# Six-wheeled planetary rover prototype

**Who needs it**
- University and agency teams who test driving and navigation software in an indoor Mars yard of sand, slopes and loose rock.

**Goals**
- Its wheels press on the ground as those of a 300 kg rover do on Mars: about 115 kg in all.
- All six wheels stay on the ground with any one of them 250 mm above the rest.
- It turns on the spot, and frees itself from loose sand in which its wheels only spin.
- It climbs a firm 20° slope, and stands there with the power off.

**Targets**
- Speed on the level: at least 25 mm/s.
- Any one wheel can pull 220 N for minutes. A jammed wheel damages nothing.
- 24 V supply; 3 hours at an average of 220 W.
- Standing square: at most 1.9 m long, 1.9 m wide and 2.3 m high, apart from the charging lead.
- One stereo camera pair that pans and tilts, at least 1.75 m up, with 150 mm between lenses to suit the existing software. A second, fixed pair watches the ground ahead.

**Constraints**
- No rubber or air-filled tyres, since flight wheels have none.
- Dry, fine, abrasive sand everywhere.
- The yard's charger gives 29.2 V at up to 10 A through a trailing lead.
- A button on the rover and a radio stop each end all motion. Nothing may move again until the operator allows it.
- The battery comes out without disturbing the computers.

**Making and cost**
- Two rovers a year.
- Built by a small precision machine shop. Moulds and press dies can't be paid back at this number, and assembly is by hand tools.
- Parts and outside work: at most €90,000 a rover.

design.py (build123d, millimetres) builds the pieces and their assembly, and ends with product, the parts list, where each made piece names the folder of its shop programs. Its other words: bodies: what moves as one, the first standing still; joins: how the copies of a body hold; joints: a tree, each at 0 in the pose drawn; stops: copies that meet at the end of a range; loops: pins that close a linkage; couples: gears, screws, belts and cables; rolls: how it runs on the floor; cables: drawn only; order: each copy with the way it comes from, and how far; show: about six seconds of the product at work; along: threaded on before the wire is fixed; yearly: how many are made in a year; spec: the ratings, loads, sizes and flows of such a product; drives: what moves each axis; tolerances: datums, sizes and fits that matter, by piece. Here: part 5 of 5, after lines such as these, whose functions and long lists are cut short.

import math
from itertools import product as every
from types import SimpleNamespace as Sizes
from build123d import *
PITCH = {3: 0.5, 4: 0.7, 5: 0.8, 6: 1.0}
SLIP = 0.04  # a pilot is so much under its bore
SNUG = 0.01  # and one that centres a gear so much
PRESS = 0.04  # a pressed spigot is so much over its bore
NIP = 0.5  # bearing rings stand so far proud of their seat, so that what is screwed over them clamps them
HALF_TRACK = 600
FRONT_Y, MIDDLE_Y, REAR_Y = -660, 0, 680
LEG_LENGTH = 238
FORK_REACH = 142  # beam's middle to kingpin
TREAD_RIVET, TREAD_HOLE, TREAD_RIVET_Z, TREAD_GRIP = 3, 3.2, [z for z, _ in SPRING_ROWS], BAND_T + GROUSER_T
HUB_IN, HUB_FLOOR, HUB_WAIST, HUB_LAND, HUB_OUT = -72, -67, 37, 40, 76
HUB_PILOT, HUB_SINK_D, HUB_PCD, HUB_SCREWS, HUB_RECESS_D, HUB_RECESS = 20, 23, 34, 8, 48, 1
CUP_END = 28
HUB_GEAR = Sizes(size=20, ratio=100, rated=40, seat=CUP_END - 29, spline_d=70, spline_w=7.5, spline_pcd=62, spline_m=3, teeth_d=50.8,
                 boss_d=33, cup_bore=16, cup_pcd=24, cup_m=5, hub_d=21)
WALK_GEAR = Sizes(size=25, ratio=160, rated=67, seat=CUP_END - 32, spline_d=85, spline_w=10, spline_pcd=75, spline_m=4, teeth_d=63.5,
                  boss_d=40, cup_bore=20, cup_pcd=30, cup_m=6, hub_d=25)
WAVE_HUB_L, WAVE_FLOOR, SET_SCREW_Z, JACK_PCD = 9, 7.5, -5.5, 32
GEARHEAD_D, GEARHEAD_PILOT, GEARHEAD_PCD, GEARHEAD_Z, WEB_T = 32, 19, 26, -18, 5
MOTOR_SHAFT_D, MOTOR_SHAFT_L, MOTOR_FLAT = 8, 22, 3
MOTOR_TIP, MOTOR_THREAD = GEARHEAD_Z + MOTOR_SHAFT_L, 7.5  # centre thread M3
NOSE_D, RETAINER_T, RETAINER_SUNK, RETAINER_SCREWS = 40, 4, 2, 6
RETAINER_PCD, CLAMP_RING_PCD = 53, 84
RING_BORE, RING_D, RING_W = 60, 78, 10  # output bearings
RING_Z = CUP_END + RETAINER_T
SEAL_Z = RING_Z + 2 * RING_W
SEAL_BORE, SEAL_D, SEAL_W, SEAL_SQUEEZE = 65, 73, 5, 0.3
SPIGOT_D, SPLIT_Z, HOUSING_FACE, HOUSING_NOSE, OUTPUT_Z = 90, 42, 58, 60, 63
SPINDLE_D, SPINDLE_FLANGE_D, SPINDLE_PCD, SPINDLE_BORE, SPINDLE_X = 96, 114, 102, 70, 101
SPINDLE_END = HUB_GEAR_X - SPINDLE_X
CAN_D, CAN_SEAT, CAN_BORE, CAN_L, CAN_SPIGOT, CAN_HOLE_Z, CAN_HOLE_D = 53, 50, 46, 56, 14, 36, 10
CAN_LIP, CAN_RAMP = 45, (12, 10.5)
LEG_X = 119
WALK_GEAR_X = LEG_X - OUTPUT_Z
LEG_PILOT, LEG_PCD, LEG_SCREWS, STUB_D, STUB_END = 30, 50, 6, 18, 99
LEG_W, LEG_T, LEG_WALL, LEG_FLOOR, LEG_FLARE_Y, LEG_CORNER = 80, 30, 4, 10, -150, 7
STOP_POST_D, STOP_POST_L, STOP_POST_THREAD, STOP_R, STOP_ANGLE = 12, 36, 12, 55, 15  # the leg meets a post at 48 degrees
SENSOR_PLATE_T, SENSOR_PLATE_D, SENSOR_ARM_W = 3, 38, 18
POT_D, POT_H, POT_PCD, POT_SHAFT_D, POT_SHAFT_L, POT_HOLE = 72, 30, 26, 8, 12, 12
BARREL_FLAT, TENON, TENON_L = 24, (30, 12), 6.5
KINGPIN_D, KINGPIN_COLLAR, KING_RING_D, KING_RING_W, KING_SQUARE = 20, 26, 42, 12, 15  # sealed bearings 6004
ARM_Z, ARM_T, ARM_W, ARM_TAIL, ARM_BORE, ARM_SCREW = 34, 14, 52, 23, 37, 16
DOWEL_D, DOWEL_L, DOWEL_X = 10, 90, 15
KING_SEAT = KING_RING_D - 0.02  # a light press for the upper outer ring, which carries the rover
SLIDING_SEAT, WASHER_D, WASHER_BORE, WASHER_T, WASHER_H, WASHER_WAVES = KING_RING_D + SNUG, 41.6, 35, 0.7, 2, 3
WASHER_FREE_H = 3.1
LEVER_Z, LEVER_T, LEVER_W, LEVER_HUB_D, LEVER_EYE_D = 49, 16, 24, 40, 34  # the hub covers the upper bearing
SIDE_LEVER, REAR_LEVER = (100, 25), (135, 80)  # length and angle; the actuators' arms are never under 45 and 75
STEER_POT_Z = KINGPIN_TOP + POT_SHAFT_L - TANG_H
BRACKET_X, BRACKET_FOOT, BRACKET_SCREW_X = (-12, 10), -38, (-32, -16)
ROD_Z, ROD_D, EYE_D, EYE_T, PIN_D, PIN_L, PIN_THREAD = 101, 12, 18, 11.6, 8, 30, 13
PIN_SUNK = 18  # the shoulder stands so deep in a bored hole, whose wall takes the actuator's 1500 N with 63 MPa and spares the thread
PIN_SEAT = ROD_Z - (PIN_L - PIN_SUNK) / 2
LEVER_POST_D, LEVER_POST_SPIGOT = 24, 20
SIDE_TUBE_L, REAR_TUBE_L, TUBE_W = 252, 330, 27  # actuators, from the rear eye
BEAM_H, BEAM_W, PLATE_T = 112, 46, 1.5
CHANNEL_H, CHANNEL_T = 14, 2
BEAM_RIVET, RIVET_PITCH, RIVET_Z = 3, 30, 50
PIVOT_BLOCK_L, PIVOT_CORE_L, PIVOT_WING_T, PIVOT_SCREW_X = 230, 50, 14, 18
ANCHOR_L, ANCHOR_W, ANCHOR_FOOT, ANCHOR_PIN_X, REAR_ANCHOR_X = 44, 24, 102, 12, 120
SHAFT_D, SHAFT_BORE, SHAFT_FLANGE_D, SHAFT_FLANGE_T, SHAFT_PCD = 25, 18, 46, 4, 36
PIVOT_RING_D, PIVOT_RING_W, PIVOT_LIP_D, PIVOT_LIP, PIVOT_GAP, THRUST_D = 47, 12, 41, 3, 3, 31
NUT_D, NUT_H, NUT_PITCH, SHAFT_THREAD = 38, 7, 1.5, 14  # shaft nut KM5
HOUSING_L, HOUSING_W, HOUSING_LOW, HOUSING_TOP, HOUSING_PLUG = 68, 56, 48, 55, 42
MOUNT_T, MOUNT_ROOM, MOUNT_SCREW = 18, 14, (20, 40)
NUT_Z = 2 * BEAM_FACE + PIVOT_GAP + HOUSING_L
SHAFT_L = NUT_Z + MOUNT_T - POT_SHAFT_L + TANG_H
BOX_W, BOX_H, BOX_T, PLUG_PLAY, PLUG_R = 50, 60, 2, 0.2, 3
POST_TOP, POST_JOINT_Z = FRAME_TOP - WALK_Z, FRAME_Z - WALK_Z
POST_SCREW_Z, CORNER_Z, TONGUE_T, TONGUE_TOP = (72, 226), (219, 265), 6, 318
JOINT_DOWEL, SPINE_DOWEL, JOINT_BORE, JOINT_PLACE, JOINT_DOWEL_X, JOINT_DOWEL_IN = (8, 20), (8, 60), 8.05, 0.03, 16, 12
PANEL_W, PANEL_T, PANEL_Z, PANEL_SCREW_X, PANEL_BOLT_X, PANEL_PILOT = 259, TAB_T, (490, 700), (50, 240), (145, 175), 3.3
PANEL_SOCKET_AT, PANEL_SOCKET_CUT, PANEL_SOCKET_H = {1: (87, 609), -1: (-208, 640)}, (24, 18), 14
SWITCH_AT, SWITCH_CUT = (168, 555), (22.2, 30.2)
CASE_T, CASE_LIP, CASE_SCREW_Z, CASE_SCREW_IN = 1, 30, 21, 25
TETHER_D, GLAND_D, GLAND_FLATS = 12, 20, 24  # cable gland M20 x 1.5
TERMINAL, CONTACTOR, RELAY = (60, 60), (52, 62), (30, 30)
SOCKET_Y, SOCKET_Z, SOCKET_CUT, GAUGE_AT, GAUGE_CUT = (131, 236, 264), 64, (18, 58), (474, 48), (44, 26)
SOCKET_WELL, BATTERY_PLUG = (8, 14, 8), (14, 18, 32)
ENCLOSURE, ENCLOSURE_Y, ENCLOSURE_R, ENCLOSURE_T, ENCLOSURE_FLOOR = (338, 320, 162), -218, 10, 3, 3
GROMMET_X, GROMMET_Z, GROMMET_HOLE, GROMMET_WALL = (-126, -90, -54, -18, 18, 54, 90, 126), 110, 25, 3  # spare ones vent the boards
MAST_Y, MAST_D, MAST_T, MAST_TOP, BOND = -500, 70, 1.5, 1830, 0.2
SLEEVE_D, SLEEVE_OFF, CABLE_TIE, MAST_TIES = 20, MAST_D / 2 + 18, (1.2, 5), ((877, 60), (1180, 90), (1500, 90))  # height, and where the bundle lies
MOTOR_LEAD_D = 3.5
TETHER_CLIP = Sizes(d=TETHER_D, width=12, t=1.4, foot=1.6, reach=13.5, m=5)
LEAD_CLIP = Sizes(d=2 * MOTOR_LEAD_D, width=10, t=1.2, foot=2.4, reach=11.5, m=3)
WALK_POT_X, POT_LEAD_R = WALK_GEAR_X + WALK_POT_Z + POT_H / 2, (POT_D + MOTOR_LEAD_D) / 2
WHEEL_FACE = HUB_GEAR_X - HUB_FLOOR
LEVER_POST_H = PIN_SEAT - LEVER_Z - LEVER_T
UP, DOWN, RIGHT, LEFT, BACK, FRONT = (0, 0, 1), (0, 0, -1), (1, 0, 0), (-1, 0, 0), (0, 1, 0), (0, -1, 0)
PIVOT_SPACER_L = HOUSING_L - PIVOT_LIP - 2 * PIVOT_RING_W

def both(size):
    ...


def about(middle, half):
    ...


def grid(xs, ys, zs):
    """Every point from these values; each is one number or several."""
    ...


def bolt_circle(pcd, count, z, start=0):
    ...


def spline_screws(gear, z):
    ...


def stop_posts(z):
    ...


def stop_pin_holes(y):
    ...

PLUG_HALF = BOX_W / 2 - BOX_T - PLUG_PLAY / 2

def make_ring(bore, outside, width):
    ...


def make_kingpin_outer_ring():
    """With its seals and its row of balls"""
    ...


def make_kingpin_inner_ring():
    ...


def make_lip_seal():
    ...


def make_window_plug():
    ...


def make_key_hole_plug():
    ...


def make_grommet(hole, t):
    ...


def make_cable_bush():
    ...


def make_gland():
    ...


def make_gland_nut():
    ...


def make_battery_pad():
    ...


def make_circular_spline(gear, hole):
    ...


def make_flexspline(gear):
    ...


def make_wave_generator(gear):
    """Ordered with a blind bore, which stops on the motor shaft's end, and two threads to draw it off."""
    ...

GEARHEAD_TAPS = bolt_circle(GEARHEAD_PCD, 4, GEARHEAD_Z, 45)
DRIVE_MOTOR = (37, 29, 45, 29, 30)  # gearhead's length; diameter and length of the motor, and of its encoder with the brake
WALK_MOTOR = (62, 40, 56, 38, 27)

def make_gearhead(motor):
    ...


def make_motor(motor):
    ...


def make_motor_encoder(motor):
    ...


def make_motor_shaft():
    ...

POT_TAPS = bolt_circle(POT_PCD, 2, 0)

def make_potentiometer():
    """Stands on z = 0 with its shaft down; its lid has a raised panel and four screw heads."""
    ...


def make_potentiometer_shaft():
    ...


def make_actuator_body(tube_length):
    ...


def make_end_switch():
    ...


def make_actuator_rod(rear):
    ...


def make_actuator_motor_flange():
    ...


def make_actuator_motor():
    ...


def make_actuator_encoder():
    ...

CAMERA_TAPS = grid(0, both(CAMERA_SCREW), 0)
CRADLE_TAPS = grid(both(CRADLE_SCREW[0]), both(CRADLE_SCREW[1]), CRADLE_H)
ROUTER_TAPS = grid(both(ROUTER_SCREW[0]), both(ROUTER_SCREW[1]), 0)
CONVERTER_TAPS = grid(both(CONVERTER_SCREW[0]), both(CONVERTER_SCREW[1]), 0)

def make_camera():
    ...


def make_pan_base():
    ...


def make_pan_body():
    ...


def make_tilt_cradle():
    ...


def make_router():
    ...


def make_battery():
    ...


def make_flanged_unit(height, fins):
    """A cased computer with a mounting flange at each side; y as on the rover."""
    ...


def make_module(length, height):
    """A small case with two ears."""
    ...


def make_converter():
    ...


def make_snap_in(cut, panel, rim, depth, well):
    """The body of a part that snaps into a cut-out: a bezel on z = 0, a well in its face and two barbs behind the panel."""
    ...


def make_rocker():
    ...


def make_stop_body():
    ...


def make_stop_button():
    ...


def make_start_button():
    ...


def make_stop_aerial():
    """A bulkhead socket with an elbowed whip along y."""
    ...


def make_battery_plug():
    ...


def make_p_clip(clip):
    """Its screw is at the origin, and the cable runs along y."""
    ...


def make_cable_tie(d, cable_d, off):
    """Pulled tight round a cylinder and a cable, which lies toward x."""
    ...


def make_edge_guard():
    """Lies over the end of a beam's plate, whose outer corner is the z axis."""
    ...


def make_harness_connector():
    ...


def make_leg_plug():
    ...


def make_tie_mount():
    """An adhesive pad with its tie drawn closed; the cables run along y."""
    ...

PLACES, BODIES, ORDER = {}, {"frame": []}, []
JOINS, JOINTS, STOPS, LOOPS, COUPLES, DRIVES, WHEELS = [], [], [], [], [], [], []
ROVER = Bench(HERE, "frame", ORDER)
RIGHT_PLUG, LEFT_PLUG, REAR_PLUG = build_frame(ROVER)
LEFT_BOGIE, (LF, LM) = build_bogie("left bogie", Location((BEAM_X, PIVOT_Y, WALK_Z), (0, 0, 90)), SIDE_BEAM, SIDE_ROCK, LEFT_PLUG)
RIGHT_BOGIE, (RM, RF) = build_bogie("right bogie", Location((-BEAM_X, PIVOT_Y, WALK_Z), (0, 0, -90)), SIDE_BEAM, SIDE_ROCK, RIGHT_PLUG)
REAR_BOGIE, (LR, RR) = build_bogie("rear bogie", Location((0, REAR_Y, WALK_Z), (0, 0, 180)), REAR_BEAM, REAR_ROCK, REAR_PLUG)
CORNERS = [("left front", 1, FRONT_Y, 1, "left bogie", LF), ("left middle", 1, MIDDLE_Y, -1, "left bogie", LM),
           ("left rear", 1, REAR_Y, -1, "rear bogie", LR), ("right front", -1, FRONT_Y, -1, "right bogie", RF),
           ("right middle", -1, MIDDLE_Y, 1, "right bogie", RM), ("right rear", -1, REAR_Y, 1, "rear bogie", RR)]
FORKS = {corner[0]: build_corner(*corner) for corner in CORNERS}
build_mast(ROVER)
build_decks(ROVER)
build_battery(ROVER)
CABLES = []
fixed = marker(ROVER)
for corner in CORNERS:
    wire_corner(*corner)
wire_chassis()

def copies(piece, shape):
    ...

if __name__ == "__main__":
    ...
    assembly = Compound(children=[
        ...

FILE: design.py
        *copies("Leg plug", make_leg_plug()),  # Leg plug
        *copies("Tie mount", make_tie_mount()),  # Tie mount
        *copies("Mast tie", make_cable_tie(MAST_D, SLEEVE_D, SLEEVE_OFF)),  # Mast tie
        *copies("Lead tie", make_cable_tie(POT_D, MOTOR_LEAD_D, POT_LEAD_R)),  # Lead tie
        *copies("Lead clip", make_p_clip(LEAD_CLIP)),  # Lead clip
        *copies("Edge guard", make_edge_guard()),  # Edge guard
        *copies("Output bearing outer ring", make_ring(69.2, RING_D, RING_W)),  # Output bearing outer ring
        *copies("Output bearing inner ring", make_ring(RING_BORE, 69, RING_W)),  # Output bearing inner ring
        *copies("Kingpin bearing outer ring", make_kingpin_outer_ring()),  # Kingpin bearing outer ring
        *copies("Kingpin bearing inner ring", make_kingpin_inner_ring()),  # Kingpin bearing inner ring
        *copies("Pivot bearing outer ring", make_ring(32.2, PIVOT_RING_D, PIVOT_RING_W)),  # Pivot bearing outer ring
        *copies("Pivot bearing inner ring", make_ring(SHAFT_D, 32, PIVOT_RING_W)),  # Pivot bearing inner ring
        *copies("Lip seal", make_lip_seal()),  # Lip seal
        *copies("Key hole plug", make_key_hole_plug()),  # Key hole plug
        *copies("Window plug", make_window_plug()),  # Window plug
        *copies("Grommet 25", make_grommet(GROMMET_HOLE, ENCLOSURE_T)),  # Grommet 25
        *copies("Grommet 20", make_grommet(20, CASE_T)),  # Grommet 20
        *copies("Grommet 30", make_grommet(30, CASE_T)),  # Grommet 30
        *copies("Grommet 48", make_grommet(48, CASE_T)),  # Grommet 48
        *copies("Grommet 64", make_grommet(64, CASE_T)),  # Grommet 64
        *copies("Cable bush", make_cable_bush()),  # Cable bush
        *copies("Tether gland", make_gland()),  # Tether gland
        *copies("Gland nut", make_gland_nut()),  # Gland nut
        *copies("Tether clip", make_p_clip(TETHER_CLIP)),  # Tether clip
        *copies("Battery pad", make_battery_pad()),  # Battery pad
        *copies("Drive gearhead", make_gearhead(DRIVE_MOTOR)),  # Drive gearhead
        *copies("Drive motor", make_motor(DRIVE_MOTOR)),  # Drive motor
        *copies("Drive motor encoder", make_motor_encoder(DRIVE_MOTOR)),  # Drive motor encoder
        *copies("Drive motor shaft", make_motor_shaft()),  # Drive motor shaft
        *copies("Drive circular spline", make_circular_spline(HUB_GEAR, 3.5)),  # Drive circular spline
        *copies("Drive flexspline", make_flexspline(HUB_GEAR)),  # Drive flexspline
        *copies("Drive wave generator", make_wave_generator(HUB_GEAR)),  # Drive wave generator
        *copies("Walking gearhead", make_gearhead(WALK_MOTOR)),  # Walking gearhead
        *copies("Walking motor", make_motor(WALK_MOTOR)),  # Walking motor
        *copies("Walking motor encoder", make_motor_encoder(WALK_MOTOR)),  # Walking motor encoder
        *copies("Walking motor shaft", make_motor_shaft()),  # Walking motor shaft
        *copies("Walking circular spline", make_circular_spline(WALK_GEAR, WALK_GEAR.spline_m)),  # Walking circular spline
        *copies("Walking flexspline", make_flexspline(WALK_GEAR)),  # Walking flexspline
        *copies("Walking wave generator", make_wave_generator(WALK_GEAR)),  # Walking wave generator
        *copies("Side actuator body", make_actuator_body(SIDE_TUBE_L)),  # Side actuator body
        *copies("Side actuator rod", make_actuator_rod(rear=False)),  # Side actuator rod
        *copies("Side actuator flange", make_actuator_motor_flange()),  # Side actuator flange
        *copies("Side actuator motor", make_actuator_motor()),  # Side actuator motor
        *copies("Side actuator encoder", make_actuator_encoder()),  # Side actuator encoder
        *copies("Rear actuator body", make_actuator_body(REAR_TUBE_L)),  # Rear actuator body
        *copies("Rear actuator rod", make_actuator_rod(rear=True)),  # Rear actuator rod
        *copies("Rear actuator flange", make_actuator_motor_flange()),  # Rear actuator flange
        *copies("Rear actuator motor", make_actuator_motor()),  # Rear actuator motor
        *copies("Rear actuator encoder", make_actuator_encoder()),  # Rear actuator encoder
        *copies("Rear actuator switch", make_end_switch()),  # Rear actuator switch
        *copies("Angle potentiometer", make_potentiometer()),  # Angle potentiometer
        *copies("Potentiometer shaft", make_potentiometer_shaft()),  # Potentiometer shaft
        *copies("Harness connector", make_harness_connector()),  # Harness connector
        *copies("Camera", make_camera()),  # Camera
        *copies("Pan base", make_pan_base()),  # Pan base
        *copies("Pan body", make_pan_body()),  # Pan body
        *copies("Tilt cradle", make_tilt_cradle()),  # Tilt cradle
        *copies("Router", make_router()),  # Router
        *copies("Battery", make_battery()),  # Battery
        *copies("Motion controller", make_flanged_unit(45, 0)),  # Motion controller
        *copies("Navigation computer", make_flanged_unit(80, 15)),  # Navigation computer
        *copies("Contactor", make_module(*CONTACTOR)),  # Contactor
        *copies("Head relay", make_module(*RELAY)),  # Head relay
        *copies("Inertial unit", make_module(60, 45)),  # Inertial unit
        *copies("Radio stop receiver", make_module(70, 30)),  # Radio stop receiver
        *copies("Converter 12 V", make_converter()),  # Converter 12 V
        *copies("Converter 5 V", make_converter()),  # Converter 5 V
        *copies("Switch housing", make_snap_in(SWITCH_CUT, PANEL_T, 2.2, 24, (18.4, 25.4, 4.2))),  # Switch housing
        *copies("Switch rocker", make_rocker()),  # Switch rocker
        *copies("Sensor socket", make_snap_in(PANEL_SOCKET_CUT, PANEL_T, PANEL_SOCKET_H, 11, (4, 16, 1))),  # Sensor socket
        *copies("Battery socket", make_snap_in(SOCKET_CUT, CASE_T, 3, 11, SOCKET_WELL)),  # Battery socket
        *copies("Battery plug", make_battery_plug()),  # Battery plug
        *copies("Battery gauge", make_snap_in(GAUGE_CUT, CASE_T, 2, 11, (40, 22, 1))),  # Battery gauge
        *copies("Emergency stop body", make_stop_body()),  # Emergency stop body
        *copies("Emergency stop button", make_stop_button()),  # Emergency stop button
        *copies("Emergency stop nut", make_ring(22, 29, 6)),  # Emergency stop nut
        *copies("Start button", make_start_button()),  # Start button
        *copies("Start button nut", make_ring(22, 29, 6)),  # Start button nut
        *copies("Stop aerial", make_stop_aerial()),  # Stop aerial
        *copies("Stop aerial nut", make_ring(6, 10, 3)),  # Stop aerial nut
    ])

AL, AL_7075, AL_SHEET, STAINLESS = "aluminium 6061-T6", "aluminium 7075-T6", "aluminium 5052-H32", "stainless steel 303"
GOLD, DEEP_GOLD, BRIGHT, BLACK, STEEL = "#c2ab7c anodised aluminium", "#c09a50 anodised aluminium", "aluminium", "#17171a anodised aluminium", "stainless steel"
MADE = [
    ("stainless spring steel 301", STEEL, ["Tread band", "Butt strap", "Wheel spring", "Grouser plate"]),
    ("alloy steel 42CrMo4", "zinc steel", ["Upper kingpin", "Pivot shaft"]),
    (STAINLESS, STEEL, ["Thrust ring"]),
    (AL, BRIGHT, ["Stop disc", "Spring clamp", "Tie post", "Spine sleeve", "Pivot spacer", "Pivot sleeve", "Front collar", "Rear collar"]),
    (AL_7075, "#77756c anodised aluminium", ["Wheel shaft", "Walking shaft"]),
    (AL_7075, BRIGHT, ["Lower kingpin", "Bearing retainer", "Bearing clamp ring", "Lever post", "Stop post", "Spring pad"]),
    (AL_7075, GOLD, ["Leg", "Knuckle", "Side steering lever", "Rear steering lever", "Upper fork arm", "Lower fork arm"]),
    (AL, GOLD, ["Hub", "Hub bearing housing", "Walking bearing housing", "Sensor pillar", "Sensor arm", "End block", "Actuator anchor",
        "Side outer plate", "Side inner plate", "Rear outer plate", "Rear inner plate", "Side upper channel", "Side lower channel",
        "Rear upper channel", "Rear lower channel", "Pivot block", "Pivot housing", "Pivot cover", "Post", "Corner block", "Tube plug",
        "Crossbeam filler", "Crossbeam", "Spine", "Body lug", "Switch plate", "Front rail", "Lower rail", "Upper rail", "Deck upright", "Upper deck",
        "Front deck", "Shelf gusset", "Mast shelf", "Camera perch", "Camera wedge", "Camera bar"]),
    (AL, DEEP_GOLD, ["Motor can"]),
    (AL, BLACK, ["Spindle", "Mast foot", "Mast", "Mast head"]),
    (AL_SHEET, GOLD, ["Left sensor bracket", "Right sensor bracket", "Battery clamp", "Stop bracket"]),
    (AL_SHEET, "white paint", ["Battery tray", "Battery side", "Socket panel", "Battery cover", "Controller tray", "Controller cover",
        "Computer tray", "Rear tray"]),
    (AL_SHEET, "black paint", ["Computer cover", "Rear cover"]),
    ("rubber NBR", "black rubber", ["Sensor coupling"]),
    ("phenolic laminate", "#8a5a24 plastic", ["Dust ring"]),
    ("acetal (POM)", "#d9cc1e plastic", ["Can cap"]),
    ("PA12", "#dcdcd6 plastic", ["Enclosure", "Lid latch"]),
    ("PA12", "#4a423e plastic", ["Enclosure lid"]),
    ("FR4", "green plastic", ["Drive board", "Power board"]),
]


def bought(name, material, finish, grams, **words):
    return {"bought": name, "material": material, "finish": finish, "grams": grams, **words}


def threads(spots, way, d, depth, pitch=None, male=False):
    return [{"male": male, "d": d, "pitch": pitch or PITCH[d], "from": list(p), "to": list(Vector(p) - Vector(way) * depth)} for p in spots]


def drive_pieces(kind, motor, grams, gear, gear_grams):
    reducer = f"strain wave reducer, cup component set {gear.size}, {gear.ratio} to 1, {gear.rated} N m, input bore 8"
    tapped = {"threads": threads(spline_screws(gear, 0), DOWN, gear.spline_m, gear.spline_w)} if gear is WALK_GEAR else {}
    set_screw = threads([(-gear.hub_d / 2, 0, SET_SCREW_Z)], LEFT, 3, (gear.hub_d - MOTOR_SHAFT_D) / 2)
    return {
        f"{kind} gearhead": bought(motor, "steel", "steel", grams[0], threads=threads(GEARHEAD_TAPS, UP, 3, 6.5)),
        f"{kind} motor": bought(motor, "steel", "black paint", grams[1]),
        f"{kind} motor encoder": bought(motor, "PBT", "#d8d0b8 plastic", grams[2]),
        f"{kind} motor shaft": bought(motor, "steel", "steel", 13, threads=threads([(0, 0, MOTOR_TIP)], UP, 3, MOTOR_THREAD)),
        f"{kind} circular spline": bought(reducer, "cast iron", "grey steel", gear_grams[0], **tapped),
        f"{kind} flexspline": bought(reducer, "alloy steel", "bright steel", gear_grams[1]),
        f"{kind} wave generator": bought(reducer, "bearing steel", "bright steel", gear_grams[2], threads=set_screw)}


def actuator_pieces(size, name, grams):
    return {f"{size} actuator body": bought(name, "aluminium", BLACK, grams), f"{size} actuator rod": bought(name, "stainless steel", "chrome", 170),
            f"{size} actuator flange": bought(name, "aluminium", BRIGHT, 35), f"{size} actuator motor": bought(name, "steel", "black paint", 380),
            f"{size} actuator encoder": bought(name, "PBT", "#eeeadc plastic", 25)}


GEAR_MOTOR = "planetary gear motor 32 mm, brushed, suppressed, 24 V 20 W, 500-line encoder, power-off brake"
SIDE_ACTUATOR, REAR_ACTUATOR = (
    f"electric linear actuator 24 V {watts} W, {force} N, {speed} mm/s, self-locking screw, stroke {stroke}, ball eyes, encoder and end switches"
    for watts, force, speed, stroke in ((60, 1500, 14, 165), (50, 1000, 19, 254)))
OUTPUT_BEARING = "thin section angular contact bearing 60 x 78 x 10, matched pair, 11.4 kN"
POTENTIOMETER = "sealed precision potentiometer 5 kohm, 350 degrees, tang shaft"
PAN_TILT = "pan and tilt unit 24 V 10 W, worm gear motors with encoders and drivers, 3 N m, hollow cable way"
SWITCH = "lit rocker switch, 2-pole, 16 A, 24 V, for a cut-out of 30.2 x 22.2"
STOP_BUTTON = "emergency stop button 22 mm, 40 mm head, twist release, 2 NC, solder tags"
START_BUTTON = "flush push button 22 mm, 1 NO, solder tags"
AERIAL = "whip aerial 868 MHz with elbow, on a bulkhead socket"
PIECES = {
    **{name: {"folder": name.lower().replace(" ", "_"), "material": material, "finish": finish} for material, finish, names in MADE for name in names},
    **{name: {"bought": f"{standard} {name.split()[-1]}", "finish": "zinc steel"} for name in PLACES
       for kind, standard in (("Cap screw", "ISO4762"), ("Button screw", "ISO7380"), ("Set screw", "ISO4026"), ("Lock nut", "ISO10511"), ("Dowel", "ISO2338"))
       if name.startswith(kind)},
    "Tapping screw": {"bought": "TAPPING 2.9x9.5"},
    "Panel screw": {"bought": "TAPPING 4.2x9.5"},
    "Shoulder screw": bought("shoulder screw 8 x 30, M6, ISO 7379, 12.9", "alloy steel 12.9", "steel", 19,
                             threads=threads([(0, 0, 0)], UP, 6, 11, male=True)),
    "Shaft nut": bought("self-locking slotted shaft nut KM5, M25 x 1.5", "steel", "steel", 25, threads=threads([(0, 0, 0)], DOWN, SHAFT_D, NUT_H, NUT_PITCH)),
    "Clinch nut": {"bought": "CLINCH M3"},
    "Clinch nut M4": {"bought": "CLINCH M4"},
    "Stop pin": bought("hardened dowel pin 16 m6 x 45, steel, ISO 8734", "hardened steel", "ground steel", 70),
    "Bogie buffer": bought("polyurethane buffer sleeve 32 x 28 for a 16 mm pin, 90 Shore A", "polyurethane rubber", "black rubber", 21),
    "Tread rivet": {"bought": f"RIVET {TREAD_RIVET}x{TREAD_GRIP:g}", "finish": STEEL},
    "Beam rivet": {"bought": f"RIVET {BEAM_RIVET}x{PLATE_T + CHANNEL_T}", "finish": BRIGHT},
    "Output bearing outer ring": bought(OUTPUT_BEARING, "bearing steel", "ground steel", 55),
    "Output bearing inner ring": bought(OUTPUT_BEARING, "bearing steel", "ground steel", 48),
    **{f"{kind} bearing {ring} ring": {"bought": f"BEARING {size}"} for kind, size in (("Kingpin", 6004), ("Pivot", 6005)) for ring in ("outer", "inner")},
    "Lip seal": bought("rotary lip seal 65 x 73 x 5, FKM with a PTFE-faced lip", "FKM rubber", "brown rubber", 6),
    "Key hole plug": bought("rubber blanking plug for a 5.5 mm hole", "rubber", "black rubber", 0.4),
    "Window plug": bought("square rubber blanking plug 18 x 18", "rubber", "black rubber", 2),
    **{f"Grommet {hole}": bought(f"rubber grommet for a {hole} mm hole, {hole} x {hole - 2 * GROMMET_WALL}", "rubber", "black rubber", grams, flexible=True)
       for hole, grams in ((20, 1.5), (25, 3), (30, 2.5), (48, 4), (64, 6))},
    "Cable bush": bought("rubber strain relief grommet for a 10 mm hole and a 4 mm cable", "rubber", "black rubber", 1),
    "Tether gland": bought("cable gland M20 x 1.5", "PA6", "black plastic", 9, threads=threads([(0, 0, -0.5)], UP, GLAND_D, 8.5, 1.5, male=True)),
    "Gland nut": bought("lock nut M20 x 1.5 for a cable gland", "PA6", "black plastic", 1.5, threads=threads([(0, 0, 0)], UP, GLAND_D, 6, 1.5)),
    "Tether clip": bought("rubber-lined P-clip 12 x 12 for M5, DIN 3016", "steel", "zinc steel", 7),
    "Battery pad": bought("self-adhesive EPDM foam strip 200 x 30 x 3", "EPDM foam", "black rubber", 3),
    **drive_pieces("Drive", f"{GEAR_MOTOR}, 35 to 1, 190 rpm, 0.7 N m", (165, 145, 70), HUB_GEAR, (130, 56, 84)),
    **drive_pieces("Walking", f"{GEAR_MOTOR}, 66 to 1, 100 rpm, 1.3 N m", (240, 300, 80), WALK_GEAR, (185, 80, 155)),
    **actuator_pieces("Side", SIDE_ACTUATOR, 560),
    **actuator_pieces("Rear", REAR_ACTUATOR, 640),
    "Rear actuator switch": bought(REAR_ACTUATOR, "aluminium", BRIGHT, 2),
    "Angle potentiometer": bought(POTENTIOMETER, "aluminium", "#26262c paint", 170, threads=threads(POT_TAPS, DOWN, 3, 7)),
    "Potentiometer shaft": bought(POTENTIOMETER, "stainless steel", STEEL, 9),
    "Harness connector": bought("sealed harness connector, 30 ways, 5 A, on an adhesive base", "PA6", "#e2d6b4 plastic", 18),
    "Leg plug": bought("keyed in-line plug and socket, 8 ways, 5 A, on an adhesive base", "PA6", "black plastic", 8),
    "Tie mount": bought("adhesive tie mount 28 x 28 with its tie", "PA6", "#e2d6b4 plastic", 3),
    **{name: bought("cable tie 4.8 x 300", "PA66", "black plastic", 2, flexible=True) for name in ("Mast tie", "Lead tie")},
    "Lead clip": bought("nylon P-clip 7 mm, 10 wide, M3, black", "PA6", "black plastic", 0.7),
    "Edge guard": bought("self-adhesive edge trim 6 x 3, cut to 112", "PVC", "#e8e4d6 plastic", 1.7),
    "Kingpin wave washer": bought(f"wave spring washer for bearing 6004, 41.6 x 35 x 0.7, free height {WASHER_FREE_H}, 180 N at 2", "spring steel",
                                  "bright steel", 2.2, flexible=True),
    "Camera": bought("machine vision camera 12 V 3 W with 8 mm lens", "aluminium", "black paint", 320, threads=threads(CAMERA_TAPS, DOWN, 4, 8)),
    "Pan base": bought(PAN_TILT, "aluminium", BLACK, 620),
    "Pan body": bought(PAN_TILT, "aluminium", BLACK, 520),
    "Tilt cradle": bought(PAN_TILT, "aluminium", BLACK, 160, threads=threads(CRADLE_TAPS, UP, 4, 8)),
    "Router": bought("wireless router 12 V 10 W with three aerials", "ABS", "black plastic", 520, threads=threads(ROUTER_TAPS, DOWN, 3, 8)),
    "Battery": bought("LiFePO4 battery 24 V 30 Ah with protection board, thermistor, 30 A fuse and fused charging input", "ABS", "#2a3d66 plastic", 7500),
    "Motion controller": bought("real-time motion controller with CAN, a stop input and a relay output, 5 V 10 W", "aluminium", BRIGHT, 900),
    "Navigation computer": bought("fanless navigation computer 12 V 35 W", "aluminium", "dark grey paint", 2300),
    "Contactor": bought("sealed contactor, coil 24 V, 50 A, with coil diode and two auxiliary contacts", "PBT", "black plastic", 300),
    "Head relay": bought("two-pole relay, coil 24 V, 5 A, with coil diode, in a case with two ears", "PBT", "black plastic", 70),
    "Inertial unit": bought("inertial measurement unit 5 V 2 W", "aluminium", "#d06a1c paint", 250),
    "Radio stop receiver": bought("radio stop receiver 24 V 2 W with safety relay", "ABS", "yellow plastic", 140),
    **{f"Converter {volts} V": bought(f"DC converter 24 V to {volts} V, {watts} W", "aluminium", "grey paint", 300, threads=threads(CONVERTER_TAPS, DOWN, 3, 8))
       for volts, watts in ((12, 100), (5, 50))},
    "Switch housing": bought(SWITCH, "PA66", "black plastic", 12),
    "Switch rocker": bought(SWITCH, "PC", "red plastic", 4),
    "Battery socket": bought("snap-in battery socket, 2 poles, 50 A", "PC", "#c42420 plastic", 25),
    "Battery plug": bought("battery plug, 2 poles, 50 A", "PC", "black plastic", 18),
    "Sensor socket": bought("snap-in bulkhead connector with its angled plug, 3 ways", "PA6", "#e2d6b4 plastic", 12),
    "Battery gauge": bought("snap-in battery gauge 24 V", "ABS", "#6d655a plastic", 20),
    "Emergency stop body": bought(STOP_BUTTON, "PA6", "yellow plastic", 30, threads=threads([(0, 0, -0.5)], UP, 22, 12.5, 1.5, male=True)),
    "Emergency stop button": bought(STOP_BUTTON, "PA6", "red plastic", 14),
    "Emergency stop nut": bought(STOP_BUTTON, "PA6", "grey plastic", 4, threads=threads([(0, 0, 0)], DOWN, 22, 6, 1.5)),
    "Start button": bought(START_BUTTON, "PA6", "green plastic", 28, threads=threads([(0, 0, -0.5)], UP, 22, 12.5, 1.5, male=True)),
    "Start button nut": bought(START_BUTTON, "PA6", "grey plastic", 4, threads=threads([(0, 0, 0)], DOWN, 22, 6, 1.5)),
    "Stop aerial": bought(AERIAL, "ABS", "black plastic", 12, threads=threads([(0, 0, -0.5)], UP, 6, 8.5, 0.75, male=True)),
    "Stop aerial nut": bought(AERIAL, "brass", "brass", 1, threads=threads([(0, 0, 0)], DOWN, 6, 3, 0.75)),
}
PIECES["Pivot shaft"]["threads"] = threads([(0, 0, SHAFT_L)], UP, SHAFT_D, SHAFT_THREAD, NUT_PITCH, male=True)


def fits(face, *seats, position=0.03, more=()):
    """Datum A is the face that seats, B the first of the round seats: (diameter, z, band) and, where it is finer, the roughness."""
    features = [{"at": [0, d / 2, z], "size": band, "position": position, "ra": min([0.8, *ra])} for d, z, band, *ra in seats] + list(more)
    return {"general": "ISO 2768-mK", "datums": [face, features[0]["at"]], "features": features}


def reamed(spots, position=0.05):
    return [{"at": list(spot), "size": "H7", "position": position} for spot in spots]


def sized(d, z, band):
    return [{"at": [0, d / 2, z], "size": band, "position": 0.05}]


def placed(spots, within):
    return [{"at": list(spot), "place": within} for spot in spots]


SPLIT_FACE, REGISTER_Z, SEAL_MIDDLE, GEAR_RUN = [SPIGOT_D / 2 + 2, 0, SPLIT_Z], SPLIT_Z - 4, HOUSING_FACE - SEAL_W / 2, 0.03
TENON_Z, KING_RING_Z, KING_FACE = BARREL_FLAT - TENON_L / 2, ARM_Z + KING_RING_W / 2, [0, KINGPIN_D, BARREL_FLAT]
FLANK_BAND = 0.015  # milled flanks that key a kingpin
TENON_FLANKS = placed(grid(0, both((TENON[1] + PRESS) / 2), TENON_Z), FLANK_BAND)
STACK_BAND = 0.05  # lengths that set the wave washer's height
KING_COLLAR = placed([(0, KINGPIN_COLLAR / 2 - 1, ARM_Z)], STACK_BAND)
KNUCKLE_KEYS = placed(grid(both(TENON[1] / 2), both(TENON_Z), -WALK_GEAR_X), FLANK_BAND) + placed(grid(9, both(BARREL_FLAT), -WALK_GEAR_X), STACK_BAND)
ARM_DOWELS = reamed(grid(about(-FORK_REACH, DOWEL_X), 0, ARM_T / 2))
POST_WALL = BOX_T - BOX_W / 2
TOLERANCES = {
    **{name: fits(SPLIT_FACE, (SPIGOT_D, REGISTER_Z, "H6"), (gear.spline_d, gear.seat + 2, "H6"), (GEARHEAD_PILOT, gear.seat + GEARHEAD_Z + 2, "H6"),
                  position=GEAR_RUN, more=more)
       for name, gear, more in (("Spindle", HUB_GEAR, sized(SPINDLE_BORE, SPINDLE_END + 2, "H7")), ("Knuckle", WALK_GEAR, KNUCKLE_KEYS))},
    **{name: fits(SPLIT_FACE, (SPIGOT_D - SNUG, REGISTER_Z, "js6"), (RING_D, SPLIT_Z, "JS6"), (SEAL_D, SEAL_MIDDLE, "H8"), position=GEAR_RUN,
                  more=placed([(0, RING_D / 2 - 1, SEAL_Z), (0, CLAMP_RING_PCD / 2, RING_Z + NIP)], 0.02) + more)
       for name, more in (("Hub bearing housing", []), ("Walking bearing housing", reamed(stop_posts(SEAL_Z), 0.2)))},
    **{name: fits([0, RING_BORE / 2 + 1, SEAL_Z], (RING_BORE, SPLIT_Z, "js6"), (gear.cup_bore - SNUG, CUP_END - 1, "js6"), (SEAL_BORE, SEAL_MIDDLE, "h9", 0.4),
                  position=GEAR_RUN, more=placed([(0, RETAINER_PCD / 2, RING_Z + NIP), (0, NOSE_D / 2 - 1, CUP_END)], 0.03) + sized(*pilot, "h7"))
       for name, gear, pilot in (("Wheel shaft", HUB_GEAR, (HUB_PILOT - SLIP, WHEEL_FACE + 2)), ("Walking shaft", WALK_GEAR, (LEG_PILOT - SLIP, OUTPUT_Z + 4)))},
    "Hub": fits([0, HUB_RECESS_D / 2 - 1, HUB_FLOOR], (HUB_PILOT, HUB_FLOOR - 2, "H7")),
    "Lower kingpin": fits(KING_FACE, (KINGPIN_D, KING_RING_Z, "js6"), more=TENON_FLANKS + KING_COLLAR),

    "Upper kingpin": fits(KING_FACE, (KINGPIN_D, KING_RING_Z, "js6"),
                          more=TENON_FLANKS + KING_COLLAR + placed(bolt_circle(KING_SQUARE + PRESS, 4, LEVER_Z + 2), FLANK_BAND)),
    "Upper fork arm": fits([-FORK_REACH, 0, 0], (KING_SEAT, KING_RING_W / 2, "H7"),
                           more=ARM_DOWELS + placed([(0, KING_RING_D / 2 - 1, KING_RING_W), *grid(sum(BRACKET_SCREW_X) / 2, both(ARM_W / 2), 3)], STACK_BAND)),
    "Lower fork arm": fits([-FORK_REACH, 0, 0], (SLIDING_SEAT, KING_RING_W / 2, "H7"),
                           more=ARM_DOWELS + placed([(0, KING_RING_D / 2 - 1, KING_RING_W + WASHER_H)], STACK_BAND)),
    "End block": fits([ARM_TAIL - 1, 8, ARM_Z], more=reamed(bolt_circle(2 * DOWEL_X, 4, 0)) + placed([(ARM_TAIL - 1, 8, -ARM_Z)], STACK_BAND)),
    "Actuator anchor": fits([0, 0, PIN_SEAT], more=reamed(grid(both(ANCHOR_PIN_X), 0, PIN_SEAT - PIN_SUNK / 2), 0.2)),
    **{f"{hand} sensor bracket": fits([sum(BRACKET_SCREW_X) / 2, side * ARM_W / 2, ARM_Z + 3 - STEER_POT_Z], more=reamed([(0, 0, -SENSOR_PLATE_T / 2)], 0.2))
       for hand, side in (("Left", 1), ("Right", -1))},
    "Sensor arm": fits([SENSOR_PLATE_D, 0, 0], more=reamed([(0, 0, SENSOR_PLATE_T / 2)], 0.2)),
    "Pivot cover": fits([0, MOUNT_SCREW[1], 0], more=reamed([(0, 0, MOUNT_T - 2)], 0.1)),
    **{f"{size} steering lever": fits([length / 2, 0, LEVER_T / 2], more=reamed([(length, 0, 0)]))
       for size, (length, _) in (("Side", SIDE_LEVER), ("Rear", REAR_LEVER))},
    "Lever post": fits([LEVER_POST_D / 2 - 1, 0, 0], (LEVER_POST_SPIGOT + PRESS, -LEVER_T / 2, "h6"), more=sized(PIN_D, LEVER_POST_H - PIN_SUNK / 2, "H7")),
    "Stop post": fits([0, 0, 0], (STOP_POST_D + PRESS, STOP_POST_D, "h6")),
    "Leg": fits([0, LEG_W / 2 - 2, 0], more=reamed([(0, 0, LEG_FLOOR / 2), (0, -LEG_LENGTH, 0)], 0.1)
                + [{"at": [(SPINDLE_BORE - SLIP) / 2, -LEG_LENGTH, SPINDLE_X - LEG_X - 1], "size": "js8", "position": 0.1}]),
    "Motor can": fits([CAN_D / 2 - 0.7, 0, 0], (CAN_SEAT + 2 * PRESS, -CAN_SPIGOT / 2, "h7"), (CAN_LIP, CAN_L - 2, "H9")),
    "Pivot housing": fits([NIP - BOX_W / 2, HOUSING_W / 2 - 2, 0], more=reamed([(0, 0, 0)])
                          + placed([(HOUSING_L - BOX_W / 2 - PIVOT_LIP, 0, PIVOT_LIP_D / 2 + 1)], 0.03)),
    **{name: fits([0, d / 2 - 1.5, 0], (d, PIVOT_SPACER_L / 2, "h11"), position=0.1, more=placed([(0, d / 2 - 1.5, PIVOT_SPACER_L)], 0.02))
       for name, d in (("Pivot spacer", PIVOT_RING_D - 0.2), ("Pivot sleeve", THRUST_D))},
    "Pivot shaft": fits([SHAFT_D / 2 + 1, 0, 0], (SHAFT_D, NUT_Z - PIVOT_RING_W / 2, "js6")),
    "Pivot block": fits([PIVOT_SCREW_X, -BEAM_W / 2, PIVOT_SCREW_X], more=reamed([(0, 0, 0)]) + reamed(stop_pin_holes((BEAM_W - PIVOT_WING_T) / 2), 0.2)),
    **{name: fits(face, more=reamed(holes, JOINT_PLACE)) for name, face, holes in (
        ("Corner block", [POST_WALL, 0, POST_JOINT_Z], grid(POST_WALL + TONGUE_T / 2, both(JOINT_DOWEL_X), POST_JOINT_Z)),
        ("Tube plug", [0, PLUG_HALF, 0], grid(both(JOINT_DOWEL_X), 0, -JOINT_DOWEL_IN / 2)),
        ("Crossbeam filler", [0, PLUG_HALF, PLUG_HALF], grid(both(JOINT_DOWEL_X), 0, 0)))}}


def all_corners(axis, value):
    return {f"{name} {axis}": value(side, y) for name, side, y, *_ in CORNERS}


def stride(phase):
    """Wheel walking: the legs swing against each other, the middle pair against the front and rear ones."""
    return all_corners("walk", lambda side, y: phase * (-25 if y == MIDDLE_Y else 25))


product = {
    "name": "Six-wheeled Mars rover breadboard, mobile robot",
    "yearly": 2,
    "pieces": PIECES,
    "bodies": BODIES,
    "joins": JOINS,
    "joints": JOINTS,
    "stops": STOPS,
    "loops": LOOPS,
    "couples": COUPLES,
    "drives": DRIVES,
    "rolls": {"along": FRONT, "wheels": WHEELS},  # band and springs give 2 to 4 under the rover's weight, but are drawn round
    # Supply, 24 V: battery (30 A fuse) - front socket - plug - power board. Pulling that plug isolates the rover; the other two sockets are for test gear.
    # Charging, 29.2 V, 10 A: a charger beside the yard - tether, clipped to the frame - the battery's own fused input. The gauge reads the terminals.
    # Motor rail, 24 V, 15 A and 29 at its peak: power board - contactor - a 5 A fuse a corner - bus cable - drive board,
    # and a 2 A fuse - head relay - mast bundle - pan and tilt unit. Battery, sockets and contactor have a single core of 4 mm2 for each pole.
    # 12 V, 4.8 A: 4 A fuse - left switch - converter - navigation computer, which feeds the router and the four cameras through their data cables,
    # and commands the pan and tilt unit and, by Ethernet, the motion controller.
    # 5 V, 3 A: 4 A fuse - right switch - converter - motion controller, which feeds the inertial unit and leads the CAN bus.
    # Logic rail, 24 V, 0.5 A: right switch - back to the power board - 1 A fuse - the drive boards' 3.3 V regulators and the stop loop.
    # So with the right switch off the contactor is open, and with both off nothing draws from the plug.
    # Each drive board has three 3.6 A bridges (hub, walking and steering motor) on its red cable, the switches of the hub and
    # walking brakes on its dark one, and three encoders, two potentiometers, the bogie's potentiometer and the actuator's end switches on its white ones.
    # The bridges hold the hub to 1.03 A (55 N m, which puts 143 on the walking axis), the walking drive to 0.9 A (145 N m) and a rear actuator to its
    # rated 2.07 A. A solder link, closed on the four side corners' boards, gives their actuators 2.49 A.
    # Stop loop: stop button, radio receiver and start button in series with the contactor's coil, whose auxiliary contact bridges the start button.
    # Opening it drops the motor rail with all twenty drives and sets the brakes. A divider on each drive board takes the rail to the timer's break
    # input, which latches the bridges off, and the contactor's second auxiliary contact makes the motion controller drop all commands, pan and tilt too.
    # The start button only brings the rail back: nothing moves until the operator enables the drives again from the console.
    # The head relay's second pole holds its own coil from the motor rail, so it drops out with the rail. On the operator's enable
    # the motion controller's relay output bridges that pole for a moment, and pan and tilt have their supply again.
    "cables": CABLES,
    "order": ORDER,
    "tolerances": TOLERANCES,
    "show": [
        {"move": {"pan": 80, "tilt": 30}, "seconds": 0.8},
        {"move": {"pan": -80, "roll": 450}, "seconds": 1.6},
        {"move": {"pan": 0, "tilt": 0, **all_corners("steer", lambda side, y: round(side * math.degrees(math.atan(y / HALF_TRACK))))}, "seconds": 1},
        {"move": all_corners("steer", lambda side, y: 40), "seconds": 1},
        {"move": all_corners("steer", lambda side, y: 0), "seconds": 0.6},
        {"move": stride(1), "seconds": 0.9},
        {"move": stride(-1), "seconds": 1.2},
        {"move": stride(0), "seconds": 0.9},
    ],
    "spec": {"grams": 115000, "volts": 24, "watts": 220, "run_hours": 3},
}
